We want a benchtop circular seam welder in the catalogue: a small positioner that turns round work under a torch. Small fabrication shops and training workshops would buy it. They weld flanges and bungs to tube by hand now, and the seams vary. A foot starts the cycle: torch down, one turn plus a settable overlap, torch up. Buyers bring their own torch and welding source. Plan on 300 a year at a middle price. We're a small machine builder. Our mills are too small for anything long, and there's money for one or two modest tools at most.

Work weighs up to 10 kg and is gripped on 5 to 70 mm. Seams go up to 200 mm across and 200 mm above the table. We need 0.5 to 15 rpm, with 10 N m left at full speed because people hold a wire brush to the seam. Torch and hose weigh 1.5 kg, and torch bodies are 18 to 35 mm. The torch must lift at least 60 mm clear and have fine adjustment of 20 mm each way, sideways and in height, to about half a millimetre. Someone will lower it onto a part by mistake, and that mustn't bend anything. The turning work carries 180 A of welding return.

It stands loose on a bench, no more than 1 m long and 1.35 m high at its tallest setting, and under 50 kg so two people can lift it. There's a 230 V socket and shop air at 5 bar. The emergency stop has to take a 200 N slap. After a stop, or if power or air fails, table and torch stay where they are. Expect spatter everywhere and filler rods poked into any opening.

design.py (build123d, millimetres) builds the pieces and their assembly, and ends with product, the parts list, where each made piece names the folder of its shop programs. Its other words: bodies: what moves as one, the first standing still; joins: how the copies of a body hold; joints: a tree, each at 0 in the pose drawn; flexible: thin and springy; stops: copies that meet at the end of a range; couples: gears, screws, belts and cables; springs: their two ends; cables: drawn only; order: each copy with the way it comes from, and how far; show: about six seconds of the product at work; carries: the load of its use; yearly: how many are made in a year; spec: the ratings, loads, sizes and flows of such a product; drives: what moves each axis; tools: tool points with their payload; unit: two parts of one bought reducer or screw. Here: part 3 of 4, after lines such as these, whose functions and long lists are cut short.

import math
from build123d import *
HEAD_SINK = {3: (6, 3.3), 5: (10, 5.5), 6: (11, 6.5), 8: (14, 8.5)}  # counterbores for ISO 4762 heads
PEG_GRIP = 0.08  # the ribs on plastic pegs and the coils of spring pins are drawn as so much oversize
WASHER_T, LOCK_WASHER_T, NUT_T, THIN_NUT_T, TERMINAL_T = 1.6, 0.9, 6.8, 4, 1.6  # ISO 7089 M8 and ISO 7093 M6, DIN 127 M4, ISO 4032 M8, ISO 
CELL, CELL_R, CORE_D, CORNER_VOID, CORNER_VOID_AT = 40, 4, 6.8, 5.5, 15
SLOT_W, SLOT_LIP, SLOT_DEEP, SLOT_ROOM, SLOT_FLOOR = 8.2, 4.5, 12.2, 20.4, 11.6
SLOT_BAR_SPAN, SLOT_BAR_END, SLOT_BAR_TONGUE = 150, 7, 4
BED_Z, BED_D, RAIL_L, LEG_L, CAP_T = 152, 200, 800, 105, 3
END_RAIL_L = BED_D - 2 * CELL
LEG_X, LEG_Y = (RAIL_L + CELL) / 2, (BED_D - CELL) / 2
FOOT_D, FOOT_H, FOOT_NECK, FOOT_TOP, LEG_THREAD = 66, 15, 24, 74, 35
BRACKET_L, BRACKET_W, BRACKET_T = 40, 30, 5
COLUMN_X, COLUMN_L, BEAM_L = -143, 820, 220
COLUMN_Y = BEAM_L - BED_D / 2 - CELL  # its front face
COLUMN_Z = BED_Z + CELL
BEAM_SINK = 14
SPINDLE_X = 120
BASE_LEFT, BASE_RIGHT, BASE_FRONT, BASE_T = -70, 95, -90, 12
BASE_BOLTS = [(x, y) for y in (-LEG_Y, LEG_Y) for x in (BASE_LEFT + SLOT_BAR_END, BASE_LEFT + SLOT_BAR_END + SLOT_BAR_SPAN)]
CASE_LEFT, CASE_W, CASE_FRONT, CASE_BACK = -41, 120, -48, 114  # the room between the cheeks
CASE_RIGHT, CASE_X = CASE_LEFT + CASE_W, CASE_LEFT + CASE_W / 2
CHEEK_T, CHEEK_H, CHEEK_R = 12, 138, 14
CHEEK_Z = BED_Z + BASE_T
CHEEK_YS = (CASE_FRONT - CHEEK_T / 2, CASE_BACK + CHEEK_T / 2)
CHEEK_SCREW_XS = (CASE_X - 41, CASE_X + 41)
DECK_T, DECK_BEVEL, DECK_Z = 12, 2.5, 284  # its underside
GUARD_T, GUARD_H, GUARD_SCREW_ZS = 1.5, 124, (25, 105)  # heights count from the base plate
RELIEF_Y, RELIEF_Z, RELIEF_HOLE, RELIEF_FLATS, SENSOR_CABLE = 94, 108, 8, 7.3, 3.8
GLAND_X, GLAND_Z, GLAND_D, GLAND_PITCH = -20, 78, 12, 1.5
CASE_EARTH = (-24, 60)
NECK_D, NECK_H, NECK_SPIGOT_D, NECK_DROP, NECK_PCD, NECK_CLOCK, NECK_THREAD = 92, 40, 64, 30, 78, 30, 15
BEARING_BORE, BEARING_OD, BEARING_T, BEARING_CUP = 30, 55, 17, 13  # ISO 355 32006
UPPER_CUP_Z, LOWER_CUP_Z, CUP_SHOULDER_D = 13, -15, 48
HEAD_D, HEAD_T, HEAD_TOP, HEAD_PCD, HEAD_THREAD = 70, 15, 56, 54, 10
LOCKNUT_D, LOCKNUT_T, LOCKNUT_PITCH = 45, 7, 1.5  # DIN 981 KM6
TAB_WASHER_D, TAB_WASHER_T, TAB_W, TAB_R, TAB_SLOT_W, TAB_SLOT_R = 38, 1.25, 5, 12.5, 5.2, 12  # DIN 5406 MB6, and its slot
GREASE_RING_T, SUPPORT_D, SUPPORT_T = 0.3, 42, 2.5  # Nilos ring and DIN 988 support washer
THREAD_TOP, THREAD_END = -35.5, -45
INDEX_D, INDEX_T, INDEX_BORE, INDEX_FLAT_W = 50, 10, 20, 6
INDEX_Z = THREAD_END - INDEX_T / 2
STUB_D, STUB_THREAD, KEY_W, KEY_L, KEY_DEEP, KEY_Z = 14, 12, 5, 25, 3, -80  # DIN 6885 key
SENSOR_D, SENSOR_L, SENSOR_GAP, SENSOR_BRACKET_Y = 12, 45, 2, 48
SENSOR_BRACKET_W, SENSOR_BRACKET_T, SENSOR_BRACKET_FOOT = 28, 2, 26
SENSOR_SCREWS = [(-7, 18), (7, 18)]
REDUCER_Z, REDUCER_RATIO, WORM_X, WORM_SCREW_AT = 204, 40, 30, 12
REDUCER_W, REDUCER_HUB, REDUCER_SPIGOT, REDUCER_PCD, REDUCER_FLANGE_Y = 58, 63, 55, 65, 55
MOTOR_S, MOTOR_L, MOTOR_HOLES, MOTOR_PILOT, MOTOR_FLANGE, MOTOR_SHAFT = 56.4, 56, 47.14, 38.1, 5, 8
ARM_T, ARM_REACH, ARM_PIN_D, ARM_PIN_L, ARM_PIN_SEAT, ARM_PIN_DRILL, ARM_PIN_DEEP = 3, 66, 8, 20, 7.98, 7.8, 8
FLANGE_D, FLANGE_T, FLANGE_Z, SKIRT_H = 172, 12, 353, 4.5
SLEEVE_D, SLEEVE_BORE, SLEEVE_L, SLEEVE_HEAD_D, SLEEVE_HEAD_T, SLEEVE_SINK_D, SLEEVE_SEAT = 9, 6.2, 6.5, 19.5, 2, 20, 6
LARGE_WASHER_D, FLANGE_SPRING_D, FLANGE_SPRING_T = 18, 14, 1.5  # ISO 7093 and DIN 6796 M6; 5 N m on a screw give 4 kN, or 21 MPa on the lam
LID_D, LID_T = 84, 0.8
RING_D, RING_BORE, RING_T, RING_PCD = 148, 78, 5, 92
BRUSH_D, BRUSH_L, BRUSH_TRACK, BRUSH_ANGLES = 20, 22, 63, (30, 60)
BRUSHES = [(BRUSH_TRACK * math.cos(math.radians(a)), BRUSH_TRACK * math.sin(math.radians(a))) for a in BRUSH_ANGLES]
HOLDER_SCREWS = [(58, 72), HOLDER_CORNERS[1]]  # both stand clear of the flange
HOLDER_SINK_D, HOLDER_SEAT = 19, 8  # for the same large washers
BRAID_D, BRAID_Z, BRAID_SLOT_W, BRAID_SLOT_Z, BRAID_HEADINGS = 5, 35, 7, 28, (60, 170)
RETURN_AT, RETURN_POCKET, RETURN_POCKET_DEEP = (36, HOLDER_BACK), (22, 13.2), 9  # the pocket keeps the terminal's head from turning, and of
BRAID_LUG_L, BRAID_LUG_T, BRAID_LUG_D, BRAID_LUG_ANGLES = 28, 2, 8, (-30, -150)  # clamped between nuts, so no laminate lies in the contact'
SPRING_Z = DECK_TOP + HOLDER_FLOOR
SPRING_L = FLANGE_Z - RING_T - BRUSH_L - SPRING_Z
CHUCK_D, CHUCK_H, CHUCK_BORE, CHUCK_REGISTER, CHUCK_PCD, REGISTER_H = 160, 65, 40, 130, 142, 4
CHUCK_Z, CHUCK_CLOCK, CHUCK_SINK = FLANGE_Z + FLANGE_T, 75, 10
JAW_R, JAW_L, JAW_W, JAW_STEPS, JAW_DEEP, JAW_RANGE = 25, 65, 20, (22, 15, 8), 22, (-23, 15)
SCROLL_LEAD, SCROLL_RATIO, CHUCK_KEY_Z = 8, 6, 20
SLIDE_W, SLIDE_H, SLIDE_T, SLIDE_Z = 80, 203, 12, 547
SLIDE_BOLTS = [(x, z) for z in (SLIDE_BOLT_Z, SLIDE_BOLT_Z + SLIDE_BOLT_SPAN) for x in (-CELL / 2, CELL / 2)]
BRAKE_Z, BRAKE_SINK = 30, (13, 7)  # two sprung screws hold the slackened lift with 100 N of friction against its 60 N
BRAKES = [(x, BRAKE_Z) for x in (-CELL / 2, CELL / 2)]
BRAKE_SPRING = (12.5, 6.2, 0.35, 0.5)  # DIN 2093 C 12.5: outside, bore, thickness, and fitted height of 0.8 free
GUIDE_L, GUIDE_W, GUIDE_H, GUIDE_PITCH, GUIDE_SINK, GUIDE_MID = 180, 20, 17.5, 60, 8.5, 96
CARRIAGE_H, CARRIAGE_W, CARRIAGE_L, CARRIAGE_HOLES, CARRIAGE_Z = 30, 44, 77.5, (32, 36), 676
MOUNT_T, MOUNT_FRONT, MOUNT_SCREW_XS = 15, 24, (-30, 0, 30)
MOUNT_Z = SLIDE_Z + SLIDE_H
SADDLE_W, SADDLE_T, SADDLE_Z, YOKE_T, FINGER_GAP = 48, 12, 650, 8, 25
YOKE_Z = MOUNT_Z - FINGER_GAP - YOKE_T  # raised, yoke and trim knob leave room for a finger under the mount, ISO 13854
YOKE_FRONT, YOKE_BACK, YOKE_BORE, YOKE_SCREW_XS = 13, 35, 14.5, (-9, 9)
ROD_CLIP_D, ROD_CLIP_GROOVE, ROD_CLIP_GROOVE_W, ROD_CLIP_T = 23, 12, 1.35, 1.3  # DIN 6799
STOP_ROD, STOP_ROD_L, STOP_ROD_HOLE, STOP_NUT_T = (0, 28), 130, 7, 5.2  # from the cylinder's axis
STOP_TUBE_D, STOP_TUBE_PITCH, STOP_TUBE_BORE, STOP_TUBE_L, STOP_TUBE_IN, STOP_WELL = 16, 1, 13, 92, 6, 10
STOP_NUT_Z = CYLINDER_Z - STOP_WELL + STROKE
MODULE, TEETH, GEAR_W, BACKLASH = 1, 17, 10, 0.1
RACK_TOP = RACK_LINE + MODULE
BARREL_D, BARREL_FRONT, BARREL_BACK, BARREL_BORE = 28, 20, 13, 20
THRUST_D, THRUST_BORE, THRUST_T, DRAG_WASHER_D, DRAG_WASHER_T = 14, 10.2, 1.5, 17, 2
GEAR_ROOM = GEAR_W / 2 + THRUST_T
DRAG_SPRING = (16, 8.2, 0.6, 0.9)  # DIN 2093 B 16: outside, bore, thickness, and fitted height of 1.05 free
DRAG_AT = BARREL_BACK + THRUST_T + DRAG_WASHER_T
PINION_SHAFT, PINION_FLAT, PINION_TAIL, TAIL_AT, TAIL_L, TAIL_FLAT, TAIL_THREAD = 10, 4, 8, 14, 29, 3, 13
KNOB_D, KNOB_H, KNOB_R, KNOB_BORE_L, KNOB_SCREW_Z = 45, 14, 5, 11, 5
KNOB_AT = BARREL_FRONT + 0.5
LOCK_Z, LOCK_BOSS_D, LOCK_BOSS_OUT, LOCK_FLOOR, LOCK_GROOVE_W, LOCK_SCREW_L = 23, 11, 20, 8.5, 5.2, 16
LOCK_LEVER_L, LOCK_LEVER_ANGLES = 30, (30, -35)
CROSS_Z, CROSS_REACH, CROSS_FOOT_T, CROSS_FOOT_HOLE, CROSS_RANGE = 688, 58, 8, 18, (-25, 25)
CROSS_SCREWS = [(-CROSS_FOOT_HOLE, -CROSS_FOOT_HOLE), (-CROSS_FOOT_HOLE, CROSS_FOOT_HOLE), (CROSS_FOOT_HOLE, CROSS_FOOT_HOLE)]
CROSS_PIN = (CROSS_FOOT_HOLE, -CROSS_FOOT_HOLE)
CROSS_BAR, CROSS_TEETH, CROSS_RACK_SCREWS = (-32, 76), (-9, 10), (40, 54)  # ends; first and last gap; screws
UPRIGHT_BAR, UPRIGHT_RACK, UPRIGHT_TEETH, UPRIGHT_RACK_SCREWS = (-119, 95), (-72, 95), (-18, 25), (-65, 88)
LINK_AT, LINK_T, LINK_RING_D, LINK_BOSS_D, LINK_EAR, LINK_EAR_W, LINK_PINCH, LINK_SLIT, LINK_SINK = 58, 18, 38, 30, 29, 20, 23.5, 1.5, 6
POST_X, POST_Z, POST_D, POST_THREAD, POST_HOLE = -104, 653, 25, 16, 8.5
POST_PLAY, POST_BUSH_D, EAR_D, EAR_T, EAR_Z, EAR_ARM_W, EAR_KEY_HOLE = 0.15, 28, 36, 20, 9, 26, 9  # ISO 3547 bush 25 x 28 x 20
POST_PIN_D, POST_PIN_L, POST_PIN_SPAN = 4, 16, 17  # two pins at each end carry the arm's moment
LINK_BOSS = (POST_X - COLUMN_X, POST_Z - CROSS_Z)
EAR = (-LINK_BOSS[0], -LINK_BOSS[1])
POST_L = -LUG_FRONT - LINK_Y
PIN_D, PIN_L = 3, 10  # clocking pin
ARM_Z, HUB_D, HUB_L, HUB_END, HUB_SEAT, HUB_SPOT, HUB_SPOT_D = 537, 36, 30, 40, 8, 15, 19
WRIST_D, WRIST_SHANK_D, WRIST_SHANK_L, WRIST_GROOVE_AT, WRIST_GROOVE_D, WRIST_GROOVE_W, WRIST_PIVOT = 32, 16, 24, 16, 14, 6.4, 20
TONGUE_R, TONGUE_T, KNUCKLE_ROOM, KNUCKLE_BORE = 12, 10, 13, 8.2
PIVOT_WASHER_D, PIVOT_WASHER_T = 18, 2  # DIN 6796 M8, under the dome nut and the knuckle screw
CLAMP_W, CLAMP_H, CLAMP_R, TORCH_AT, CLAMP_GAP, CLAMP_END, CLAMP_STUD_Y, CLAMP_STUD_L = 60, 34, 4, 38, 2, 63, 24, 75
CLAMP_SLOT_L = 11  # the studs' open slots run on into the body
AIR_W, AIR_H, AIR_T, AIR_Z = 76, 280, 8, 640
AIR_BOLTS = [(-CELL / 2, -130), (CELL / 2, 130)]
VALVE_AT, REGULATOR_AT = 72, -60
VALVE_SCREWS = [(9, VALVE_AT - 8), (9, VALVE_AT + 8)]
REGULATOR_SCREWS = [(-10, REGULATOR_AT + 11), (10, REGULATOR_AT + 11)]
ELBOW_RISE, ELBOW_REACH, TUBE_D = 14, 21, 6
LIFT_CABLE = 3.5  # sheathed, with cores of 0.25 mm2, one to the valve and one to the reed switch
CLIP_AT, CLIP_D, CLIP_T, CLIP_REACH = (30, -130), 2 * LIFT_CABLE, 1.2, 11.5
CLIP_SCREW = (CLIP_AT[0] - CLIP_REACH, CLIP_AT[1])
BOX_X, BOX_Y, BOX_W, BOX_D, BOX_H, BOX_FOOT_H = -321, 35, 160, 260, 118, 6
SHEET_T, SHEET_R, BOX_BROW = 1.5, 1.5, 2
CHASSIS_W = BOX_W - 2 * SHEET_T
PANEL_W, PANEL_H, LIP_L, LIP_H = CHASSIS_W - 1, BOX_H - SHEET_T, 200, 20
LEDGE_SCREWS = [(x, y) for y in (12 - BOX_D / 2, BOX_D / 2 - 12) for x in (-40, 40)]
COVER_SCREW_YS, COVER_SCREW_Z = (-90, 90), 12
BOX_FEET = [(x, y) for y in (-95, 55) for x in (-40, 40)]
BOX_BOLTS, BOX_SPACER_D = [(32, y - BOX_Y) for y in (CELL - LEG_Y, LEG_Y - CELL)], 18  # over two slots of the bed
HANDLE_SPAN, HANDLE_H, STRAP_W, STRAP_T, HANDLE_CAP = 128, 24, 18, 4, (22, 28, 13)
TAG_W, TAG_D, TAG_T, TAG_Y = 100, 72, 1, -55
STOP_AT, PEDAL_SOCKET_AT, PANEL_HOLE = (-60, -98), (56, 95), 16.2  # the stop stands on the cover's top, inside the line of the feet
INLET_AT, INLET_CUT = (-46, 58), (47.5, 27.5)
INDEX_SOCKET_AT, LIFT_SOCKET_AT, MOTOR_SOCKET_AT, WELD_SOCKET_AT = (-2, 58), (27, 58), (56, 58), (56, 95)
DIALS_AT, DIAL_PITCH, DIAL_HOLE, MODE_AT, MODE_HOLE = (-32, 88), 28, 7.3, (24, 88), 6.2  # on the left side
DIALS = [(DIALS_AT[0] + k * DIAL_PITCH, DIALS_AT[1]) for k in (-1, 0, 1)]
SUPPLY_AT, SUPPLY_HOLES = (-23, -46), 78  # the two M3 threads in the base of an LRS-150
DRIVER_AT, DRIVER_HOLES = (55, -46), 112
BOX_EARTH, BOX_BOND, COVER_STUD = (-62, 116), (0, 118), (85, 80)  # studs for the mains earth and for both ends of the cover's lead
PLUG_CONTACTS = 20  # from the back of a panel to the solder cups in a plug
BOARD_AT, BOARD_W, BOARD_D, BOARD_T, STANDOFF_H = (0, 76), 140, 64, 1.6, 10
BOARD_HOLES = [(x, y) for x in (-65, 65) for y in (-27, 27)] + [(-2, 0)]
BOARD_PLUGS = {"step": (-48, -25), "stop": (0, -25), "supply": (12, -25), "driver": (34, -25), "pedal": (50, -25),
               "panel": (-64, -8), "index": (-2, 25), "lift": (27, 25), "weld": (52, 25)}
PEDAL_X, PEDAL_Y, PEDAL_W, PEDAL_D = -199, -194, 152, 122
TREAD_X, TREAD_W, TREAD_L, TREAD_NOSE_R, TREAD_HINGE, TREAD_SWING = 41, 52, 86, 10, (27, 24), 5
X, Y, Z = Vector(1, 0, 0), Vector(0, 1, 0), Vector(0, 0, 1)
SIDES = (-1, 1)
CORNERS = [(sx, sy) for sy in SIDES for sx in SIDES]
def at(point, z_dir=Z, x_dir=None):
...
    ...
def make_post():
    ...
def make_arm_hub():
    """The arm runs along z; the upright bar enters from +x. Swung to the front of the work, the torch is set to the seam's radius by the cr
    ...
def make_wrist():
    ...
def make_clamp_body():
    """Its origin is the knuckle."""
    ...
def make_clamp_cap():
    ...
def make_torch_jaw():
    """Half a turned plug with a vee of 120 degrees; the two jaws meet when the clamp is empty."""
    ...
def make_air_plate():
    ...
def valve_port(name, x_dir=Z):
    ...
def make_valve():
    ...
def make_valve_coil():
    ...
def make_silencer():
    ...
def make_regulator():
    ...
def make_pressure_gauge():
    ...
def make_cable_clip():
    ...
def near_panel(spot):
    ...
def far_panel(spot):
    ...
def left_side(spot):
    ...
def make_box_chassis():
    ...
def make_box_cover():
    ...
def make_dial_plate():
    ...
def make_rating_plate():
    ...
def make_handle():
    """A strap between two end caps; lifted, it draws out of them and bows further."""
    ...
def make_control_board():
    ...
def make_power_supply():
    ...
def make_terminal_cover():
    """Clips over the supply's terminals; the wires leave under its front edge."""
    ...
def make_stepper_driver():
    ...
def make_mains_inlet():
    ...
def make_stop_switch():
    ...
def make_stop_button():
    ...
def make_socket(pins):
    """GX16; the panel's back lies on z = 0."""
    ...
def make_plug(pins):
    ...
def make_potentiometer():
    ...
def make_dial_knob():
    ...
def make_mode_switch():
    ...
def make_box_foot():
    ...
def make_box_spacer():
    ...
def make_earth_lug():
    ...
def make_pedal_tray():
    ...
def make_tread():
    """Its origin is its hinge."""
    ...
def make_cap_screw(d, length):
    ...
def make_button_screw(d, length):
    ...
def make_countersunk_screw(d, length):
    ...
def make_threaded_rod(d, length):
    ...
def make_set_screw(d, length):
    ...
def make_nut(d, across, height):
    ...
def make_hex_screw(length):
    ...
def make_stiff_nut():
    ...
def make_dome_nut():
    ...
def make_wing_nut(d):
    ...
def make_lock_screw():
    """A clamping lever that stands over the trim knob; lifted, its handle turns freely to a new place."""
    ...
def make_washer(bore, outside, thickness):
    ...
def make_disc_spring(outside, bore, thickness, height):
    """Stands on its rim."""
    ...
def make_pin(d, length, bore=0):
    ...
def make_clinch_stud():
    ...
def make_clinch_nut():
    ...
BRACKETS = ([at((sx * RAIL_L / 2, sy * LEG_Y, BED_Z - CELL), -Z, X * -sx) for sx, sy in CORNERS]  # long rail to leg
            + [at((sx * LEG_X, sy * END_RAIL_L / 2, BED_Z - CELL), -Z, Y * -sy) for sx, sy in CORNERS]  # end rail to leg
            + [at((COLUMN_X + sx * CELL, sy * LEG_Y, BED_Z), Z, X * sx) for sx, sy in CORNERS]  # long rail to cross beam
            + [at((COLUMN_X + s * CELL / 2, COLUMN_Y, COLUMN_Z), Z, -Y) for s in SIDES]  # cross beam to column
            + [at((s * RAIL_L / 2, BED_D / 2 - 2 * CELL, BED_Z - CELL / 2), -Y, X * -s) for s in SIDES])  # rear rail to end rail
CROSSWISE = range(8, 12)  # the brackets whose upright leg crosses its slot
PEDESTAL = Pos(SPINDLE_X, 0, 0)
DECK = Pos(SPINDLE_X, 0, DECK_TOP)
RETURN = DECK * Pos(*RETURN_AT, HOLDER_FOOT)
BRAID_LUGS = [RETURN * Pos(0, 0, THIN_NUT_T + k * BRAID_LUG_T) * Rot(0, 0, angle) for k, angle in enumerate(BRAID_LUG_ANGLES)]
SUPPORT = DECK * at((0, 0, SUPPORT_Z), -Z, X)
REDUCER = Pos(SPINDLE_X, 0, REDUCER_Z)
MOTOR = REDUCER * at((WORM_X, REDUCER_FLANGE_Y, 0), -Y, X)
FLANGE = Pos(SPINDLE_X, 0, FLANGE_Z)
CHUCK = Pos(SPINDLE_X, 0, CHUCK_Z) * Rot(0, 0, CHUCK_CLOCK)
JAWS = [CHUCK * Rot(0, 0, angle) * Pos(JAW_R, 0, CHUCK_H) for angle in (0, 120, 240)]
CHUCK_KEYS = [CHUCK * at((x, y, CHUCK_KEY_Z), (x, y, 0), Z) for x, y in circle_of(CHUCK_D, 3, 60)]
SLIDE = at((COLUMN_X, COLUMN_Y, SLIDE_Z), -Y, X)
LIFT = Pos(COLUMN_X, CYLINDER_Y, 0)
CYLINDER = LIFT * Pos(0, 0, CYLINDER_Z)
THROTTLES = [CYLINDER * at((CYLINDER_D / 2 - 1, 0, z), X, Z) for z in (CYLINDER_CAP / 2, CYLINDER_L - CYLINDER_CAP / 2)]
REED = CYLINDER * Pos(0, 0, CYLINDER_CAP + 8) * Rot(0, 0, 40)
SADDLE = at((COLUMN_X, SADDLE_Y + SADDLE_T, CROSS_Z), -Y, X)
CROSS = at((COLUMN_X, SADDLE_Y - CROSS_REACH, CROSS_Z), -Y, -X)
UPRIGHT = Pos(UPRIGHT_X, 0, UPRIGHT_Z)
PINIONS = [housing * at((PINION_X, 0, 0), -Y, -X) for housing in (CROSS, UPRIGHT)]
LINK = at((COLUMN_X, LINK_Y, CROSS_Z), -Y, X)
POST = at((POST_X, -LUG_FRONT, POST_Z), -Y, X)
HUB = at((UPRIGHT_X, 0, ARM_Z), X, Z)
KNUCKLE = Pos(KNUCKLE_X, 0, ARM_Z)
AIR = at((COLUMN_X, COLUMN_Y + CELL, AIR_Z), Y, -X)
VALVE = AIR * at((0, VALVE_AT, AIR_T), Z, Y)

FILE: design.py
REGULATOR = AIR * Pos(0, REGULATOR_AT, AIR_T)
ELBOWS = [VALVE * valve_port("A"), VALVE * valve_port("B"), VALVE * valve_port("P", -X), REGULATOR * at((15, 0, 15), X, Y), REGULATOR * at((-15, 0, 15), -X, Z)]
BOX = Pos(BOX_X, BOX_Y, BED_Z + BOX_FOOT_H)
BOARD = BOX * Pos(*BOARD_AT, STANDOFF_H)
EARTH_STUDS = [BOX * Pos(*BOX_EARTH, SHEET_T), BOX * at((*BOX_BOND, SHEET_T), Z, -X), BOX * at((SHEET_T - BOX_W / 2, *COVER_STUD), X, -Y)]
INSIDE = Pos(0, 0, -SHEET_T)  # from a panel's face to its back
STOP = BOX * Pos(*STOP_AT, BOX_H)
SOCKETS = [BOX * near_panel(PEDAL_SOCKET_AT), *[BOX * far_panel(spot) for spot in (INDEX_SOCKET_AT, LIFT_SOCKET_AT, MOTOR_SOCKET_AT, WELD_SOCKET_AT)]]
PEDAL = Pos(PEDAL_X, PEDAL_Y, 0)
TREADS = [PEDAL * Pos(s * TREAD_X, *TREAD_HINGE) for s in SIDES]

if __name__ == "__main__":
    long_rail, end_rail, leg, leg_cap, wide_cap = make_long_rail(), make_end_rail(), make_leg(), make_end_cap(1), make_end_cap(2)
    foot, foot_nut, bracket, slot_nut_8, slot_nut_6, slot_bar = make_levelling_foot(), make_nut(12, 18, 6), make_corner_bracket(), make_slot_nut(8), make_slot_nut(6), make_slot_bar()
    cap = {size: make_cap_screw(*size) for size in ((3, 10), (3, 25), (4, 35), (5, 12), (5, 16), (5, 20), (5, 30), (6, 16), (6, 18), (6, 20), (6, 22), (6, 25), (8, 16), (8, 20), (8, 25), (8, 40), (8, 45), (8, 65))}
    button = {size: make_button_screw(*size) for size in ((3, 5), (3, 6), (4, 6), (4, 8), (4, 10), (6, 12), (6, 20))}
    bearing_cup, bearing_cone, sleeve, ring_screw, set_screw = make_bearing_cup(), make_bearing_cone(), make_insulating_sleeve(), make_countersunk_screw(4, 12), make_set_screw(5, 12)
    brush, brush_spring, braid_lug, slide_bar, valve_coil = make_brush(), make_brush_spring(), make_braid_lug(), make_slide_bar(), make_valve_coil()
    large_washer, jaw, chuck_pinion, pinion, bush, knob = make_washer(6.4, LARGE_WASHER_D, WASHER_T), make_chuck_jaw(), make_chuck_pinion(), make_pinion(), make_pinion_bush(), make_trim_knob()
    lock_screw, stud, wing_nut, flange_spring, torch_jaw = make_lock_screw(), make_threaded_rod(5, CLAMP_STUD_L), make_wing_nut(5), make_washer(6.4, FLANGE_SPRING_D, FLANGE_SPRING_T), make_torch_jaw()
    nut_4, nut_6, nut_8, sensor_nut, panel_nut, dial_nut = make_nut(4, 7, 3.2), make_nut(6, 10, STOP_NUT_T), make_nut(8, 13, NUT_T), make_nut(12, 15, 2.5), make_nut(16, 19, 2.5), make_nut(7, 10, 2)
    throttle, elbow, silencer, lug, clinch_nut, standoff = make_elbow(throttle=True), make_elbow(), make_silencer(), make_earth_lug(), make_clinch_nut(), make_washer(3, 4.2, STANDOFF_H)
    box_foot, pot, dial_knob, tread, brake_spring = make_box_foot(), make_potentiometer(), make_dial_knob(), make_tread(), make_disc_spring(*BRAKE_SPRING)
    thrust_washer, drag_washer, stiff_nut, post_pin = make_washer(THRUST_BORE, THRUST_D, THRUST_T), make_drag_washer(), make_stiff_nut(), make_pin(POST_PIN_D + PEG_GRIP, POST_PIN_L, 2.4)
    lock_washer, supply_washer, pivot_washer, box_spacer = make_washer(4.1, 7.6, LOCK_WASHER_T), make_washer(3.2, 7, 0.5), make_washer(8.4, PIVOT_WASHER_D, PIVOT_WASHER_T), make_box_spacer()
    bearings = [DECK * Pos(0, 0, UPPER_CUP_Z), DECK * at((0, 0, LOWER_CUP_Z), -Z)]

    assembly = Compound(children=[
        *[at((-RAIL_L / 2, s * (BED_D / 2 - CELL), BED_Z - CELL / 2), X, Y) * long_rail for s in SIDES],  # Long rail
        *[at((s * LEG_X, -END_RAIL_L / 2, BED_Z - CELL / 2), Y, X) * end_rail for s in SIDES],  # End rail
        *[Pos(sx * LEG_X, sy * LEG_Y, BED_Z - LEG_L) * leg for sx, sy in CORNERS],  # Leg
        *[Pos(sx * LEG_X, sy * LEG_Y, BED_Z) * leg_cap for sx, sy in CORNERS],  # Leg cap
        *[Pos(sx * LEG_X, sy * LEG_Y, 0) * foot for sx, sy in CORNERS],  # Levelling foot
        *[at((sx * LEG_X, sy * LEG_Y, BED_Z - LEG_L), -Z) * foot_nut for sx, sy in CORNERS],  # Foot nut
        at((COLUMN_X, COLUMN_Y + CELL, BED_Z + CELL / 2), -Y, X) * make_cross_beam(),  # Cross beam-1
        Pos(COLUMN_X, COLUMN_Y + CELL / 2, COLUMN_Z) * make_column(),  # Column-1
        *[at((COLUMN_X + s * CELL / 2, COLUMN_Y + CELL / 2, BED_Z + BEAM_SINK), -Z) * cap[8, 45] for s in SIDES],  # Column screw
        at((COLUMN_X, -BED_D / 2, BED_Z + CELL / 2), -Y, X) * wide_cap,  # Wide cap-1
        at((COLUMN_X, COLUMN_Y + CELL, BED_Z + CELL / 2), Y, X) * wide_cap,  # Wide cap-2
        Pos(COLUMN_X, COLUMN_Y + CELL / 2, COLUMN_Z + COLUMN_L) * wide_cap,  # Wide cap-3
        *[place * bracket for place in BRACKETS],  # Corner bracket
        *[place * hole * cap[8, 16] for hole in (Pos(CELL / 2, 0, BRACKET_T), at((BRACKET_T, 0, CELL / 2), X)) for place in BRACKETS],  # Bracket screw
        *[place * at((CELL / 2, 0, -SLOT_LIP), Z, -X) * slot_nut_8 for place in BRACKETS],  # Bracket nut
        *[place * at((-SLOT_LIP, 0, CELL / 2), X, Y if k in CROSSWISE else -Z) * slot_nut_8 for k, place in enumerate(BRACKETS)],  # Bracket nut

        PEDESTAL * Pos(0, 0, BED_Z) * make_base_plate(),  # Base plate-1
        *[PEDESTAL * Pos(x, y, CHEEK_Z) * cap[6, 22] for x, y in BASE_BOLTS],  # Base screw
        *[PEDESTAL * Pos(x, y, BED_Z - SLOT_LIP) * slot_bar for x, y in BASE_BOLTS[::2]],  # Slot bar
        PEDESTAL * at((CASE_X, CASE_FRONT, CHEEK_Z), -Y, X) * make_front_cheek(),  # Front cheek-1
        PEDESTAL * at((CASE_X, CASE_BACK, CHEEK_Z), Y, -X) * make_rear_cheek(),  # Rear cheek-1
        *[PEDESTAL * at((x, y, BED_Z + HEAD_SINK[6][1]), -Z) * cap[6, 16] for y in CHEEK_YS for x in CHEEK_SCREW_XS],  # Cheek screw
        PEDESTAL * Pos(0, 0, DECK_Z) * make_deck(),  # Deck-1
        *[PEDESTAL * at((x, y, DECK_Z + DECK_T / 2), (0, y, 0)) * cap[6, 16] for y in CHEEK_YS for x in CHEEK_SCREW_XS],  # Deck screw
        PEDESTAL * at((CASE_LEFT - GUARD_T, 0, CHEEK_Z), X, Y) * make_left_guard(),  # Left guard-1
        PEDESTAL * at((CASE_RIGHT, 0, CHEEK_Z), X, Y) * make_right_guard(),  # Right guard-1
        *[PEDESTAL * at((CASE_X + s * (CASE_W / 2 + GUARD_T), y, CHEEK_Z + z), X * s) * button[4, 10] for s in SIDES for y in CHEEK_YS for z in GUARD_SCREW_ZS],  # Guard screw
        PEDESTAL * at((CASE_LEFT - GUARD_T, RELIEF_Y, CHEEK_Z + RELIEF_Z), -X, Y) * make_strain_relief(),  # Strain relief-1
        PEDESTAL * at((GLAND_X, CASE_BACK + CHEEK_T, CHEEK_Z + GLAND_Z), Y) * make_gland(),  # Cable gland-1
        PEDESTAL * at((*CASE_EARTH, CHEEK_Z), Z, Y) * lug,  # Earth lug-1
        PEDESTAL * Pos(*CASE_EARTH, CHEEK_Z + TERMINAL_T) * lock_washer,  # Lock washer-1
        PEDESTAL * Pos(*CASE_EARTH, CHEEK_Z + TERMINAL_T + LOCK_WASHER_T) * button[4, 10],  # Earth screw-1
        DECK * make_bearing_housing(),  # Bearing housing-1
        *[DECK * at((x, y, -DECK_T), -Z) * cap[6, 25] for x, y in circle_of(NECK_PCD, 4, NECK_CLOCK)],  # Housing screw
        *[place * bearing_cup for place in bearings],  # Bearing cup
        *[place * bearing_cone for place in bearings],  # Bearing cone
        DECK * at((0, 0, NECK_H - 0.5), -Z) * make_lip_seal(),  # Lip seal-1
        DECK * make_spindle(),  # Spindle-1
        SUPPORT * Pos(0, 0, -GREASE_RING_T) * make_grease_ring(),  # Grease ring-1
        SUPPORT * make_washer(BEARING_BORE + 0.1, SUPPORT_D, SUPPORT_T),  # Support washer-1
        SUPPORT * Pos(0, 0, SUPPORT_T) * make_tab_washer(),  # Tab washer-1
        SUPPORT * Pos(0, 0, SUPPORT_T + TAB_WASHER_T) * make_locknut(),  # Locknut-1
        DECK * Pos(0, 0, THREAD_END - INDEX_T) * make_index_disc(),  # Index disc-1
        DECK * at((INDEX_BORE / 2 - 1 + 12, 0, INDEX_Z), X) * set_screw,  # Set screw-1
        PEDESTAL * at((0, SENSOR_BRACKET_Y, DECK_Z), -Z, -X) * make_sensor_bracket(),  # Sensor bracket-1
        *[PEDESTAL * at((x, SENSOR_BRACKET_Y + y, DECK_Z - SENSOR_BRACKET_T), -Z) * button[4, 10] for x, y in SENSOR_SCREWS],  # Sensor screw
        DECK * at((0, INDEX_D / 2 + SENSOR_GAP, INDEX_Z), -Y) * make_threaded_rod(SENSOR_D, SENSOR_L),  # Index sensor-1
        *[DECK * at((0, SENSOR_BRACKET_Y + (1 + s) * SENSOR_BRACKET_T / 2, INDEX_Z), Y * s, X) * sensor_nut for s in SIDES],  # Sensor nut
        DECK * at((STUB_D / 2 - KEY_DEEP, 0, KEY_Z), X, Z) * make_key(),  # Key-1
        REDUCER * make_reducer_case(),  # Reducer case-1
        REDUCER * make_reducer_wheel(),  # Reducer wheel-1
        MOTOR * make_reducer_worm(),  # Reducer worm-1
        MOTOR * at((0, 3.5 + 6, WORM_SCREW_AT), Y) * make_set_screw(4, 6),  # Worm screw-1
        REDUCER * at((0, 0, -REDUCER_HUB / 2), -Z) * make_washer(6.4, 20, 3),  # Spindle washer-1
        REDUCER * at((0, 0, -REDUCER_HUB / 2 - 3), -Z) * button[6, 12],  # Spindle screw-1
        MOTOR * make_motor(),  # Motor-1
        MOTOR * make_motor_rotor(),  # Motor rotor-1
        *[MOTOR * at((sx * MOTOR_HOLES / 2, sy * MOTOR_HOLES / 2, -MOTOR_FLANGE), -Z) * cap[5, 12] for sx, sy in CORNERS],  # Motor screw
        REDUCER * Pos(0, 0, -REDUCER_W / 2 - ARM_T) * make_torque_arm(),  # Torque arm-1
        *[REDUCER * at((x, y, -REDUCER_W / 2 - ARM_T), -Z) * button[6, 12] for x, y in circle_of(REDUCER_PCD, 4, 45)],  # Torque arm screw
        PEDESTAL * Pos(ARM_REACH, 0, CHEEK_Z - ARM_PIN_DEEP) * make_pin(ARM_PIN_D, ARM_PIN_L),  # Torque pin-1

        DECK * make_brush_holder(),  # Brush holder-1
        *[DECK * Pos(x, y, HOLDER_SEAT) * large_washer for x, y in HOLDER_SCREWS],  # Holder washer
        *[DECK * Pos(x, y, HOLDER_SEAT + WASHER_T) * cap[6, 20] for x, y in HOLDER_SCREWS],  # Holder screw
        *[PEDESTAL * Pos(x, y, SPRING_Z) * brush_spring for x, y in BRUSHES],  # Brush spring
        *[PEDESTAL * Pos(x, y, SPRING_Z + SPRING_L) * brush for x, y in BRUSHES],  # Brush
        DECK * at((*RETURN_AT, RETURN_POCKET_DEEP), -Z, X) * make_hex_screw(35),  # Return screw-1
        RETURN * make_nut(8, 13, THIN_NUT_T),  # Return back nut-1
        *[place * braid_lug for place in BRAID_LUGS],  # Braid lug
        *[RETURN * Pos(0, 0, THIN_NUT_T + 2 * BRAID_LUG_T + k * NUT_T) * nut_8 for k in (0, 1)],  # Return nut
        DECK * Pos(0, 0, HEAD_TOP) * make_insulating_disc(),  # Insulating disc-1
        FLANGE * make_chuck_flange(),  # Chuck flange-1
        *[FLANGE * Pos(x, y, SLEEVE_SEAT) * sleeve for x, y in circle_of(HEAD_PCD, 4)],  # Insulating sleeve
        *[FLANGE * Pos(x, y, SLEEVE_SEAT + SLEEVE_HEAD_T) * large_washer for x, y in circle_of(HEAD_PCD, 4)],  # Flange washer

        *[FLANGE * Pos(x, y, SLEEVE_SEAT + SLEEVE_HEAD_T + WASHER_T) * flange_spring for x, y in circle_of(HEAD_PCD, 4)],  # Flange spring washer
        *[FLANGE * Pos(x, y, SLEEVE_SEAT + SLEEVE_HEAD_T + WASHER_T + FLANGE_SPRING_T) * button[6, 20] for x, y in circle_of(HEAD_PCD, 4)],  # Flange screw
        FLANGE * Pos(0, 0, FLANGE_T + REGISTER_H) * make_spatter_lid(),  # Spatter lid-1
        FLANGE * Pos(0, 0, FLANGE_T + REGISTER_H + LID_T) * button[4, 6],  # Lid screw-1
        FLANGE * at((0, 0, 0), -Z, X) * make_contact_ring(),  # Contact ring-1
        *[FLANGE * at((x, y, -RING_T), -Z) * ring_screw for x, y in circle_of(RING_PCD, 4, 45)],  # Ring screw
        CHUCK * make_chuck_body(),  # Chuck body-1
        CHUCK * make_chuck_scroll(),  # Chuck scroll-1
        *[place * chuck_pinion for place in CHUCK_KEYS],  # Chuck pinion
        *[place * jaw for place in JAWS],  # Chuck jaw
        *[CHUCK * Pos(x, y, CHUCK_H - CHUCK_SINK) * cap[8, 65] for x, y in circle_of(CHUCK_PCD, 3, 30)],  # Chuck screw

        SLIDE * make_slide_plate(),  # Slide plate-1
        *[SLIDE * Pos(x, z, SLIDE_T - HEAD_SINK[6][1]) * cap[6, 16] for x, z in SLIDE_BOLTS],  # Slide screw
        *[SLIDE * at((x, z, -SLOT_LIP), Z, Y) * slide_bar for x, z in SLIDE_BOLTS[:2]],  # Slide bar
        *[SLIDE * Pos(x, z, SLIDE_T - BRAKE_SINK[1]) * brake_spring for x, z in BRAKES],  # Brake spring
        *[SLIDE * Pos(x, z, SLIDE_T - BRAKE_SINK[1] + BRAKE_SPRING[3]) * cap[6, 16] for x, z in BRAKES],  # Brake screw
        SLIDE * Pos(0, GUIDE_MID, SLIDE_T) * make_guide_rail(),  # Guide rail-1
        *[SLIDE * Pos(0, GUIDE_MID + k * GUIDE_PITCH, SLIDE_T + GUIDE_H - GUIDE_SINK) * cap[5, 20] for k in (-1, 0, 1)],  # Guide screw
        SLIDE * Pos(0, CARRIAGE_Z - SLIDE_Z, SLIDE_T) * make_guide_carriage(),  # Guide carriage-1
        LIFT * Pos(0, 0, MOUNT_Z) * make_cylinder_mount(),  # Cylinder mount-1
        *[SLIDE * at((x, SLIDE_H + MOUNT_T, SLIDE_T / 2), Y) * cap[5, 30] for x in MOUNT_SCREW_XS],  # Mount screw
        CYLINDER * make_cylinder_barrel(),  # Cylinder barrel-1
        CYLINDER * make_cylinder_head(),  # Cylinder head-1
        CYLINDER * make_cylinder_tail(),  # Cylinder tail-1
        CYLINDER * make_piston_rod(),  # Piston rod-1
        *[place * throttle for place in THROTTLES],  # Throttle
        REED * make_reed_switch(),  # Reed switch-1
        SADDLE * make_saddle(),  # Saddle-1
        *[SADDLE * Pos(sx * CARRIAGE_HOLES[0] / 2, CARRIAGE_Z - CROSS_Z + sy * CARRIAGE_HOLES[1] / 2, SADDLE_T - HEAD_SINK[5][1]) * cap[5, 12] for sx, sy in CORNERS],  # Saddle screw
        LIFT * Pos(0, 0, YOKE_Z) * make_yoke(),  # Yoke-1
        *[SADDLE * at((x, YOKE_Z + YOKE_T - HEAD_SINK[5][1] - CROSS_Z, SADDLE_T / 2), Y) * cap[5, 12] for x in YOKE_SCREW_XS],  # Yoke screw
        LIFT * Pos(0, 0, YOKE_Z) * make_rod_sleeve(),  # Rod sleeve-1
        LIFT * at((0, 0, YOKE_Z - ROD_CLIP_T), Z, Y) * make_rod_clip(),  # Rod clip-1
        LIFT * Pos(*STOP_ROD, YOKE_Z + STOP_ROD_L) * make_threaded_rod(6, STOP_ROD_L),  # Stop rod-1
        *[LIFT * Pos(*STOP_ROD, STOP_NUT_Z + k * STOP_NUT_T) * nut_6 for k in (0, 1)],  # Stop nut
        CYLINDER * Pos(*STOP_ROD, -STOP_TUBE_IN) * make_stop_tube(),  # Stop tube-1

        CROSS * make_cross_housing(),  # Cross housing-1
        *[CROSS * Pos(x, y, CROSS_FOOT_T - CROSS_REACH) * cap[5, 16] for x, y in CROSS_SCREWS],  # Cross housing screw
        CROSS * make_cross_bar(),  # Cross bar-1
        CROSS * make_cross_rack(),  # Cross rack-1
        CROSS * Pos(0, 0, CROSS_BAR[1]) * make_bar_cap(),  # Bar cap-1
        UPRIGHT * make_upright_housing(),  # Upright housing-1
        UPRIGHT * make_upright_bar(),  # Upright bar-1
        UPRIGHT * make_upright_rack(),  # Upright rack-1
        *[housing * at((RACK_TOP - HEAD_SINK[3][1], 0, z), X) * cap[3, 10] for housing, screws in ((CROSS, CROSS_RACK_SCREWS), (UPRIGHT, UPRIGHT_RACK_SCREWS)) for z in screws],  # Rack screw
        *[place * pinion for place in PINIONS],  # Pinion
        *[place * bush for place in PINIONS],  # Pinion bush
        *[place * Pos(0, 0, -z) * thrust_washer for z in (GEAR_ROOM, BARREL_BACK + THRUST_T) for place in PINIONS],  # Thrust washer
        *[place * Pos(0, 0, -DRAG_AT) * drag_washer for place in PINIONS],  # Drag washer
        PINIONS[1] * at((0, 0, -DRAG_AT), -Z) * make_disc_spring(*DRAG_SPRING),  # Drag spring-1
        *[place * at((0, 0, -DRAG_AT - spring), -Z) * stiff_nut for place, spring in zip(PINIONS, (0, DRAG_SPRING[3]))],  # Drag nut
        *[place * Pos(0, 0, KNOB_AT) * knob for place in PINIONS],  # Trim knob
        *[place * at((PINION_FLAT + 12, 0, KNOB_AT + KNOB_SCREW_Z), X) * set_screw for place in PINIONS],  # Set screw
        *[housing * at((0, -LOCK_FLOOR - LOCK_SCREW_L, z), -Y, X) * Rot(0, 0, angle) * lock_screw for housing, z, angle in zip((CROSS, UPRIGHT), (LOCK_Z, -LOCK_Z), LOCK_LEVER_ANGLES)],  # Lock screw
        LINK * make_link(),  # Link-1
        LINK * at((-LINK_PINCH, -LINK_EAR_W / 2, LINK_T / 2), -Y) * cap[5, 20],  # Pinch screw-1
        POST * make_post(),  # Post-1
        CROSS * Pos(*EAR, EAR_Z) * make_washer(POST_D, POST_BUSH_D, EAR_T),  # Post bush-1
        LINK * Pos(*LINK_BOSS, LINK_T - LINK_SINK) * cap[8, 25],  # Link screw-1
        at((POST_X, BARREL_BACK, POST_Z), Y) * make_washer(8.4, 16, WASHER_T),  # Lug washer-1
        at((POST_X, BARREL_BACK + WASHER_T, POST_Z), Y) * cap[8, 40],  # Lug screw-1
        CROSS * Pos(*CROSS_PIN, -CROSS_REACH - PIN_L / 2) * make_pin(PIN_D + PEG_GRIP, PIN_L, 1.8),  # Spring pin-1
        *[POST * Pos(s * POST_PIN_SPAN / 2, 0, z - POST_PIN_L / 2) * post_pin for z in (0, POST_L) for s in SIDES],  # Post pin
        HUB * make_arm_hub(),  # Arm hub-1
        HUB * at((-HUB_SPOT - PIVOT_WASHER_T - 8, 0, 0), -X) * make_threaded_rod(8, 45),  # Hub stud-1
        HUB * at((-HUB_SPOT, 0, 0), -X) * pivot_washer,  # Hub washer-1
        HUB * at((-HUB_SPOT - PIVOT_WASHER_T, 0, 0), -X) * make_dome_nut(),  # Dome nut-1
        HUB * at((0, -WRIST_GROOVE_D / 2 - 16, HUB_END - WRIST_GROOVE_AT), -Y) * cap[6, 16],  # Roll screw-1
        HUB * Pos(0, 0, HUB_END) * make_wrist(),  # Wrist-1
        KNUCKLE * at((0, -TONGUE_T - PIVOT_WASHER_T, 0), -Y) * cap[8, 20],  # Knuckle screw-1
        KNUCKLE * at((0, -TONGUE_T, 0), -Y) * pivot_washer,  # Knuckle washer-1
        KNUCKLE * make_clamp_body(),  # Clamp body-1
        KNUCKLE * make_clamp_cap(),  # Clamp cap-1
        *[KNUCKLE * Pos(TORCH_AT, 0, 0) * Rot(0, 0, angle) * torch_jaw for angle in (0, 180)],  # Torch jaw
        *[KNUCKLE * at((KNUCKLE_ROOM + 3 + CLAMP_STUD_L, s * CLAMP_STUD_Y, 0), X) * stud for s in SIDES],  # Clamp stud
        *[KNUCKLE * at((CLAMP_END, s * CLAMP_STUD_Y, 0), X, Z) * wing_nut for s in SIDES],  # Wing nut

        AIR * make_air_plate(),  # Air plate-1
        *[AIR * Pos(x, y, AIR_T) * cap[6, 16] for x, y in AIR_BOLTS],  # Air plate screw
        *[AIR * at((x, y, -SLOT_LIP), Z, Y) * slot_nut_6 for x, y in AIR_BOLTS],  # Air plate nut
        VALVE * make_valve(),  # Valve-1
        *[VALVE * end * valve_coil for end in (Pos(), at((0, 0, 18), -Z, -X))],  # Valve coil
        *[AIR * Pos(x, y, AIR_T + 18) * cap[3, 25] for x, y in VALVE_SCREWS],  # Valve screw
        *[VALVE * valve_port(name) * silencer for name in "RS"],  # Silencer
        REGULATOR * make_regulator(),  # Regulator-1
        *[AIR * Pos(x, y, AIR_T + 30) * cap[4, 35] for x, y in REGULATOR_SCREWS],  # Regulator screw
        *[place * elbow for place in ELBOWS],  # Elbow
        REGULATOR * Pos(0, 0, 30) * make_pressure_gauge(),  # Pressure gauge-1
        AIR * at((*CLIP_AT, AIR_T), Z, -X) * make_cable_clip(),  # Cable clip-1
        AIR * Pos(*CLIP_SCREW, AIR_T + 2 * CLIP_T) * make_washer(4.3, 9, 0.8),  # Clip washer-1
        AIR * Pos(*CLIP_SCREW, AIR_T + 2 * CLIP_T + 0.8) * button[4, 10],  # Clip screw-1

        BOX * make_box_chassis(),  # Box chassis-1
        BOX * at((0, 0, BOX_H), -Z, -X) * make_box_cover(),  # Box cover-1
        *[BOX * at((s * (CHASSIS_W / 2 - SHEET_T), y, COVER_SCREW_Z), X * -s) * clinch_nut for s in SIDES for y in COVER_SCREW_YS],  # Clinch nut
        *[BOX * at((x, y, PANEL_H - SHEET_T), -Z) * clinch_nut for x, y in LEDGE_SCREWS],  # Clinch nut
        *[BOX * at((s * BOX_W / 2, y, COVER_SCREW_Z), X * s) * button[4, 6] for s in SIDES for y in COVER_SCREW_YS],  # Cover screw
        *[BOX * Pos(x, y, BOX_H) * button[4, 6] for x, y in LEDGE_SCREWS],  # Cover screw
        *[BOX * Pos(x, y, 0) * box_foot for x, y in BOX_FEET],  # Box foot
        *[BOX * Pos(x, y, -BOX_FOOT_H) * box_spacer for x, y in BOX_BOLTS],  # Box spacer
        *[BOX * Pos(x, y, SHEET_T) * cap[6, 18] for x, y in BOX_BOLTS],  # Box screw
        *[BOX * Pos(x, y, -BOX_FOOT_H - SLOT_LIP) * slot_nut_6 for x, y in BOX_BOLTS],  # Box nut
        BOX * Pos(0, TAG_Y, BOX_H) * make_rating_plate(),  # Rating plate-1
        BOX * Pos(0, 0, BOX_H) * make_handle(),  # Handle-1
        *[BOX * at((0, s * HANDLE_SPAN / 2, BOX_H - SHEET_T), -Z) * button[4, 8] for s in SIDES],  # Handle screw
        BOX * Pos(*SUPPLY_AT, SHEET_T) * make_power_supply(),  # Power supply-1
        BOX * Pos(*SUPPLY_AT, SHEET_T) * make_terminal_cover(),  # Terminal cover-1
        *[BOX * Pos(*SUPPLY_AT, 0) * at((0, s * SUPPLY_HOLES / 2, 0), -Z) * supply_washer for s in SIDES],  # Supply washer
        *[BOX * Pos(*SUPPLY_AT, 0) * at((0, s * SUPPLY_HOLES / 2, -0.5), -Z) * button[3, 5] for s in SIDES],  # Supply screw
        BOX * Pos(*DRIVER_AT, SHEET_T) * make_stepper_driver(),  # Stepper driver-1
        *[BOX * Pos(*DRIVER_AT, 0) * at((0, s * DRIVER_HOLES / 2, 0), -Z) * button[4, 10] for s in SIDES],  # Driver screw
        *[BOX * Pos(*DRIVER_AT, 0) * Pos(0, s * DRIVER_HOLES / 2, SHEET_T + 3) * nut_4 for s in SIDES],  # Driver nut
        BOARD * make_control_board(),  # Control board-1
        *[BOARD * Pos(x, y, -STANDOFF_H) * standoff for x, y in BOARD_HOLES],  # Standoff
        *[BOARD * Pos(x, y, BOARD_T) * button[3, 6] for x, y in BOARD_HOLES],  # Board screw
        *[place * at((0, 0, -SHEET_T), -Z) * button[4, 10] for place in EARTH_STUDS[:2]],  # Earth screw
        EARTH_STUDS[2] * Pos(0, 0, -SHEET_T) * make_clinch_stud(),  # Earth stud-1
        *[place * lug for place in EARTH_STUDS],  # Earth lug
        *[place * Pos(0, 0, TERMINAL_T) * lock_washer for place in EARTH_STUDS],  # Lock washer
        *[place * Pos(0, 0, TERMINAL_T + LOCK_WASHER_T) * nut_4 for place in EARTH_STUDS],  # Earth nut
        BOX * far_panel(INLET_AT) * make_mains_inlet(),  # Mains inlet-1
        STOP * make_stop_switch(),  # Stop switch-1
        STOP * make_stop_button(),  # Stop button-1
        SOCKETS[0] * INSIDE * make_socket(3),  # Signal socket-1
        SOCKETS[1] * INSIDE * make_socket(4),  # Index socket-1
        SOCKETS[2] * INSIDE * make_socket(6),  # Lift socket-1
        SOCKETS[3] * INSIDE * make_socket(5),  # Motor socket-1
        SOCKETS[4] * INSIDE * make_socket(2),  # Weld socket-1
        *[place * panel_nut for place in SOCKETS],  # Panel nut
        STOP * INSIDE * Rot(180, 0, 0) * panel_nut,  # Panel nut-6
        SOCKETS[0] * INSIDE * make_plug(3),  # Signal plug-1
        SOCKETS[1] * INSIDE * make_plug(4),  # Index plug-1
        SOCKETS[2] * INSIDE * make_plug(6),  # Lift plug-1
        SOCKETS[3] * INSIDE * make_plug(5),  # Motor plug-1
        *[BOX * left_side(spot) * INSIDE * pot for spot in DIALS],  # Potentiometer
        BOX * left_side(DIALS_AT) * make_dial_plate(),  # Dial plate-1
        *[BOX * left_side(spot) * Pos(0, 0, TAG_T) * dial_nut for spot in DIALS],  # Dial nut
        *[BOX * left_side(spot) * INSIDE * Pos(0, 0, 7) * dial_knob for spot in DIALS],  # Dial knob
        BOX * left_side(MODE_AT) * INSIDE * make_mode_switch(),  # Mode switch-1
        BOX * left_side(MODE_AT) * make_nut(6, 8, 1.6),  # Mode switch nut-1
        PEDAL * make_pedal_tray(),  # Pedal tray-1
        TREADS[0] * tread,  # Red tread-1
        TREADS[1] * tread,  # Black tread-1
    ])


# The product


def copies(piece, first, last=None):
    """copies("Leg", 4) is Leg-1 to Leg-4; copies("Leg", 3, 4) the last two."""
    return [f"{piece}-{k}" for k in (range(first, last + 1) if last else range(1, first + 1))]


def one_each(*pieces):
    return [f"{piece}-1" for piece in pieces]


def made(material, finish, *pieces, **more):
    return {piece: {"folder": piece.lower().replace(" ", "_"), "material": material, "finish": finish, **more} for piece in pieces}


def standard(name, *pieces, **more):
    return {piece: {"bought": name, **more} for piece in pieces}


def unit(name, material, finish, grams, *threads):
    return {"bought": name, "material": material, "finish": finish, "grams": grams, **({"threads": list(threads)} if threads else {})}


def male(d, pitch, z0, z1):
    return {"male": True, "d": d, "pitch": pitch, "from": [0, 0, z0], "to": [0, 0, z1]}


def female(d, pitch, place, depth):
    return {"male": False, "d": d, "pitch": pitch, "from": spot(place), "to": spot(place, 0, 0, -depth)}


def spot(place, x=0, y=0, z=0):
    return (place * Pos(x, y, z)).position


def way(place, x=0, y=0, z=0):
    return spot(place, x, y, z) - spot(place)


def put(names, side=Z, travel=40):
    return {"put": [names] if isinstance(names, str) else names, "from": side, "travel": travel}


def group(name, first, *steps):
    return {"group": name, "steps": [{"put": [first] if isinstance(first, str) else first}, *steps]}


def joint(name, kind, on, moves, point, axis, limits=None, **more):
    return {"name": name, "type": kind, "on": on, "moves": moves, "at": point, "axis": axis, **({"range": limits} if limits else {}), **more}


def laid(body, d, *corners, place=Pos()):
    """Points and headings of a cable that runs straight between corners and rounds each by three and a half diameters."""
    points = [spot(place, *corner) for corner in corners]
    headings = [(b - a).normalized() for a, b in zip(points, points[1:])]
    through = [[body, points[0], headings[0]]]
    for corner, before, after in zip(points[1:], headings, headings[1:]):
        reach = 3.5 * d * math.tan(math.radians(before.get_angle(after)) / 2)
        through += [[body, corner - before * reach, before], [body, corner + after * reach, after]]
    through.append([body, points[-1], headings[-1]])
    return [b for a, b in zip([None, *through], through) if not a or (b[1] - a[1]).dot(b[2]) > 0.2]


def cable(d, *runs, finish="black rubber"):
    return {"d": d, "finish": finish, "through": [point for run in runs for point in run]}


def box_wire(d, finish, *corners):
    return cable(d, laid("frame", d, *corners, place=BOX), finish=finish + " plastic")


def board_plug(name, z=STANDOFF_H + BOARD_T, dx=0, dy=0):
    return BOARD_AT[0] + BOARD_PLUGS[name][0] + dx, BOARD_AT[1] + BOARD_PLUGS[name][1] + dy, z


def from_supply(k, z):
    """Out of a terminal under the cover's edge, and up."""
    x, y, low = SUPPLY_AT[0] + 9.5 * (k - 3), SUPPLY_AT[1] + 77.5, SHEET_T + 10
    return (x, y, low), (x, y + 9, low), (x, y + 9, z)


def driver_terminal(y, z=SHEET_T + 78):
    return DRIVER_AT[0] - 8, DRIVER_AT[1] + y, z


def behind(panel_spot, depth, dx=0, dz=0):
    return panel_spot[0] + dx, BOX_D / 2 - depth, panel_spot[1] + dz


def beside(side_spot, depth, dz=0):
    return depth - BOX_W / 2, side_spot[0], side_spot[1] + dz


def braid(k, bow, heading):
    """From a brush's side, through a bow of slack, into its lug."""
    brush = DECK * Pos(*BRUSHES[k], BRAID_Z) * Rot(0, 0, BRAID_HEADINGS[k])
    return cable(BRAID_D, [["pedestal", spot(brush, BRUSH_D / 2), way(brush, x=1)], ["pedestal", spot(DECK, *bow), heading],
                           *[["pedestal", spot(BRAID_LUGS[k], BRAID_LUG_L - x, 0, BRAID_LUG_D / 2), way(BRAID_LUGS[k], x=-1)] for x in (0, 10)]], finish="copper")


def to_floor(socket, d, y, aside=0):
    """From the floor behind the bed up into a plug of the far panel."""
    end = spot(socket * INSIDE, aside, 0, PLUG_CONTACTS)
    return laid("frame", d, (end.X + 50, y, d), (end.X, y, d), (end.X, y, end.Z), tuple(end))


def lift_lead(side, *corners):
    """The valve's and the reed switch's cables run side by side down the air plate, through its clip and into the lift plug."""
    aside = side * LIFT_CABLE / 2
    x, z = CLIP_AT[0] - aside, AIR_T + CLIP_T + CLIP_D / 2
    down = [spot(AIR, x, 0, 45), spot(AIR, x, CLIP_AT[1] + 50, 45), spot(AIR, x, CLIP_AT[1] + 18, z), spot(AIR, x, COLUMN_Z - AIR_Z, z), (COLUMN_X - x, 205 + aside, 60)]
    return laid("frame", LIFT_CABLE, *corners, *down) + to_floor(SOCKETS[2], LIFT_CABLE, 240 + aside, aside)


def air_tube(throttle, elbow, rise, loop):
    start, end = spot(throttle, ELBOW_REACH - 2, 0, ELBOW_RISE), spot(elbow, ELBOW_REACH - 2, 0, ELBOW_RISE)
    top, side = start.Z + rise, COLUMN_X + CELL + 5
    return cable(TUBE_D, laid("slide", TUBE_D, start, (start.X, start.Y, top), (side, COLUMN_Y - 8, top), (side, COLUMN_Y + CELL + 50, top)),
                 [["frame", Vector(COLUMN_X + 10, loop, (top + end.Z) / 2), -Z]], laid("frame", TUBE_D, end + Y * 30, end), finish="clear")


def bracket_nuts(*numbers, second=()):
    """The nuts under the first legs of some brackets, and behind the second legs of others."""
    return [f"Bracket nut-{k}" for k in (*numbers, *(len(BRACKETS) + n for n in second))]


def leg_steps(k):
    """A leg takes its two brackets while a driver can still reach their screws."""
    brackets = [put(name, way(BRACKETS[n - 1], x=1)) for n in (k, k + 4) for name in (f"Corner bracket-{n}", f"Bracket screw-{len(BRACKETS) + n}")]
    return [group(f"leg {k}", f"Leg-{k}", put(bracket_nuts(second=(k, k + 4)), Z, LEG_L), *brackets, put(f"Leg cap-{k}"),
                  group(f"foot {k}", f"Levelling foot-{k}", put(f"Foot nut-{k}")), put(f"@foot {k}", -Z))]


def rail_screws(first, last):
    return put(copies("Bracket screw", first, last), -Z)


def bracket_steps(first, last):
    steps = []
    for k in range(first, last + 1):
        place = BRACKETS[k - 1]
        steps += [put(f"Corner bracket-{k}", way(place, 1, 0, 1), 20), put(f"Bracket screw-{k}", way(place, z=1), 20),
                  {"put": [f"Bracket screw-{len(BRACKETS) + k}"], "path": [way(place, x=20), way(place, z=BRACKET_L)]}]
    return steps


def trim_steps(k, *springs):
    out = way(PINIONS[k - 1], z=1)
    return [put(f"Lock screw-{k}", out, 20), put(f"Thrust washer-{k}", out, 30), put(f"Pinion-{k}", out, 50), put(f"Pinion bush-{k}", out, 30),
            *[put(name, -out, 20) for name in (f"Thrust washer-{k + 2}", f"Drag washer-{k}", *springs, f"Drag nut-{k}")],
            put(f"Trim knob-{k}", out, 12), put(f"Set screw-{k + 1}", way(PINIONS[k - 1], x=1), 20)]


CHUCK_NAME = "self-centring three-jaw lathe chuck K11-160, front mounted, with bevel pinions, scroll and rack-toothed jaws"
REDUCER_NAME = "worm reducer NMRV030, 40:1, 18 N m, hollow shaft 14, NEMA 23 flange"
MOTOR_NAME = "hybrid stepper motor 57HS56, NEMA 23, 2.8 A, 1.2 N m, 8 mm D shaft"
BEARING_NAME = "taper roller bearing 32006, 30 x 55 x 17"
GUIDE_NAME = "profile rail and carriage 20, standard, 180 long, 17.8 kN"
CYLINDER_NAME = "round air cylinder 32 x 75, cushioned, magnetic piston, 482 N at 6 bar"
VALVE_NAME = "solenoid air valve 4V130C-06, 5/3 closed centre, G1/8, two coils of 24 V 3 W"
SUPPLY_NAME = "switching power supply LRS-150-24 with terminal cover, 230 V to 24 V 6.5 A"
STOP_NAME = "emergency stop button 16 mm, 24 mm head, twist release, 1 NC"
PEDAL_NAME = "double foot switch, momentary, 10 A 250 V, 152 x 122"
PEDESTAL_RANGE = (COLUMN_X + CELL + BRACKET_L - SPINDLE_X - BASE_LEFT, RAIL_L / 2 - SPINDLE_X - BASE_RIGHT)
HEIGHT_RANGE = (COLUMN_Z + BRACKET_L - SLIDE_Z, COLUMN_Z + COLUMN_L - SLIDE_Z - SLIDE_BOLTS[-1][1] - SLOT_BAR_END)
KEY_RANGE = [travel / SCROLL_LEAD * SCROLL_RATIO * 360 for travel in JAW_RANGE]
TRIM_FEED = math.pi * MODULE * TEETH / 360  # mm a degree
MOTOR_LEAD_Y = REDUCER_FLANGE_Y + MOTOR_L - 8

product = {
    "name": "Benchtop circular seam welder with rotary chuck and air torch lift",
    "yearly": 300,
    "pieces": {
        **made("aluminium 6063-T6", "aluminium", "Long rail", "End rail", "Leg", "Cross beam", "Column"),
        **made("aluminium 6061-T6", "aluminium", "Slot bar", "Slide bar", "Post", "Box spacer"),
        **made("aluminium 6061-T6", "aluminium", "Stop tube", threads=[male(STOP_TUBE_D, STOP_TUBE_PITCH, 0, STOP_TUBE_IN + 2)]),
        **made("aluminium 6061-T6", "black paint", "Base plate", "Front cheek", "Rear cheek", "Deck"),
        **made("aluminium 6061-T6", "#2f6fae paint", "Slide plate"),
        **made("aluminium 6061-T6", "#16233f paint", "Saddle"),
        **made("aluminium 6061-T6", "#16233f paint", "Cylinder mount", threads=[female(STOP_TUBE_D, STOP_TUBE_PITCH, Pos(*STOP_ROD, MOUNT_T), STOP_TUBE_IN + 2 * STOP_TUBE_PITCH)]),
        **made("aluminium 6061-T6", "#16233f paint", "Yoke", threads=[female(6, 1, Pos(*STOP_ROD, YOKE_T), YOKE_T)]),
        **made("aluminium 6061-T6", "aluminium", "Trim knob", "Link", "Arm hub", "Clamp cap", "Air plate"),
        **made("aluminium 6061-T6", "aluminium", "Clamp body", threads=[female(5, 0.8, at((KNUCKLE_ROOM, s * CLAMP_STUD_Y, 0), -X), TORCH_AT - CLAMP_GAP / 2 - CLAMP_SLOT_L - KNUCKLE_ROOM) for s in SIDES]),
        **made("aluminium A356", "aluminium", "Cross housing", "Upright housing"),  # as cast
        **made("aluminium 5052-H32", "aluminium", "Rating plate", "Dial plate"),
        **made("steel DC01", "black paint", "Left guard", "Right guard", "Box chassis"),
        **made("steel DC01", "#f6f7f9 paint", "Box cover"),
        **made("steel DC01", "zinc steel", "Sensor bracket", "Torque arm", "Spatter lid", "Drag washer"),
        **made("steel C45", "blackened steel", "Bearing housing", "Pinion"),
        **made("steel C45", "ground steel", "Spindle"),
        **made("steel C45", "nickel", "Chuck flange", "Cross rack", "Upright rack"),
        **made("steel C45", "chrome", "Cross bar"),
        **made("steel C45", "chrome", "Upright bar", threads=[female(8, 1.25, at((0, 0, UPRIGHT_BAR[0]), -Z), POST_THREAD)]),
        **made("free-cutting steel 11SMnPb30", "zinc steel", "Index disc", "Rod sleeve", "Wrist"),
        **made("phenolic laminate", "black plastic", "Insulating disc", "Insulating sleeve", "Brush holder", "Torch jaw"),
        **made("phosphor bronze", "bronze", "Contact ring", "Pinion bush"),
        **made("spring steel", "steel", "Brush spring"),
        **made("FR4", "green plastic", "Control board"),
        "Leg cap": unit("profile end cap 40 x 40, ribbed peg", "PA6", "black plastic", 5),
        "Wide cap": unit("profile end cap 80 x 40, ribbed pegs", "PA6", "black plastic", 11),
        "Bar cap": unit("push-in cover cap 27, ribbed peg 8", "PA6", "black plastic", 3),
        "Levelling foot": unit("levelling foot M12 x 50, steel base 66, 500 kg", "zinc steel", "zinc steel", 230, male(12, 1.75, FOOT_NECK, FOOT_TOP)),
        "Corner bracket": unit("die-cast corner bracket 40 x 40 x 30 for slot 8 profile", "aluminium", "aluminium", 38),
        "Bracket nut": unit("T-slot nut for profile, slot 8, M8, drop-in with ball, steel", "mild steel", "zinc steel", 12.6, female(8, 1.25, Pos(0, 0, 1.2), 7.6)),
        "Air plate nut": unit("T-slot nut for profile, slot 8, M6, drop-in with ball, steel", "mild steel", "zinc steel", 14, female(6, 1, Pos(0, 0, 1.2), 7.6)),
        "Box nut": unit("T-slot nut for profile, slot 8, M6, drop-in with ball, steel, serrated for earthing", "mild steel", "zinc steel", 14, female(6, 1, Pos(0, 0, 1.2), 7.6)),
        "Bearing cup": unit(BEARING_NAME, "bearing steel 100Cr6", "ground steel", 56),

        "Bearing cone": unit(BEARING_NAME, "bearing steel 100Cr6", "ground steel", 114),
        "Lip seal": unit("radial lip seal DIN 3760 A, 55 x 70 x 8, nbr", "rubber", "black rubber", 24),
        "Locknut": unit("slotted bearing nut KM6, DIN 981, M30 x 1.5", "steel", "steel", 45, female(BEARING_BORE, LOCKNUT_PITCH, Pos(0, 0, LOCKNUT_T), LOCKNUT_T)),
        "Tab washer": unit("tab washer MB6, DIN 5406", "steel", "steel", 7),
        "Support washer": unit("support washer DIN 988 S, 30 x 42 x 2.5", "spring steel", "steel", 13),
        "Grease ring": unit("Nilos ring 32006 XAV, sheet metal seal", "zinc steel", "zinc steel", 4.5),
        "Key": unit("parallel key DIN6885 A 5 x 5 x 25, steel C45", "steel C45", "bright steel", 4.7),
        "Index sensor": unit("inductive proximity sensor M12 x 45, 4 mm, PNP, 24 V", "brass", "nickel", 30, male(SENSOR_D, 1, 0, -SENSOR_L)),
        "Sensor nut": unit("hex lock nut M12x1, 15 across flats, 2.5 high", "brass", "nickel", 1.7, female(SENSOR_D, 1, Pos(0, 0, 2.5), 2.5)),
        "Reducer case": unit(REDUCER_NAME, "aluminium", "aluminium", 800, *[female(6, 1, at((x, y, -REDUCER_W / 2), -Z), 11) for x, y in circle_of(REDUCER_PCD, 4, 45)],
                             *[female(5, 0.8, at((WORM_X + sx * MOTOR_HOLES / 2, REDUCER_FLANGE_Y, sz * MOTOR_HOLES / 2), Y), 9) for sx, sz in CORNERS]),
        "Reducer wheel": unit(REDUCER_NAME, "bronze on steel", "bronze", 300),
        "Reducer worm": unit(REDUCER_NAME, "hardened steel", "ground steel", 100, female(4, 0.7, at((0, 10, WORM_SCREW_AT), Y), 6.5)),
        "Motor": unit(MOTOR_NAME, "laminated steel", "black paint", 500),
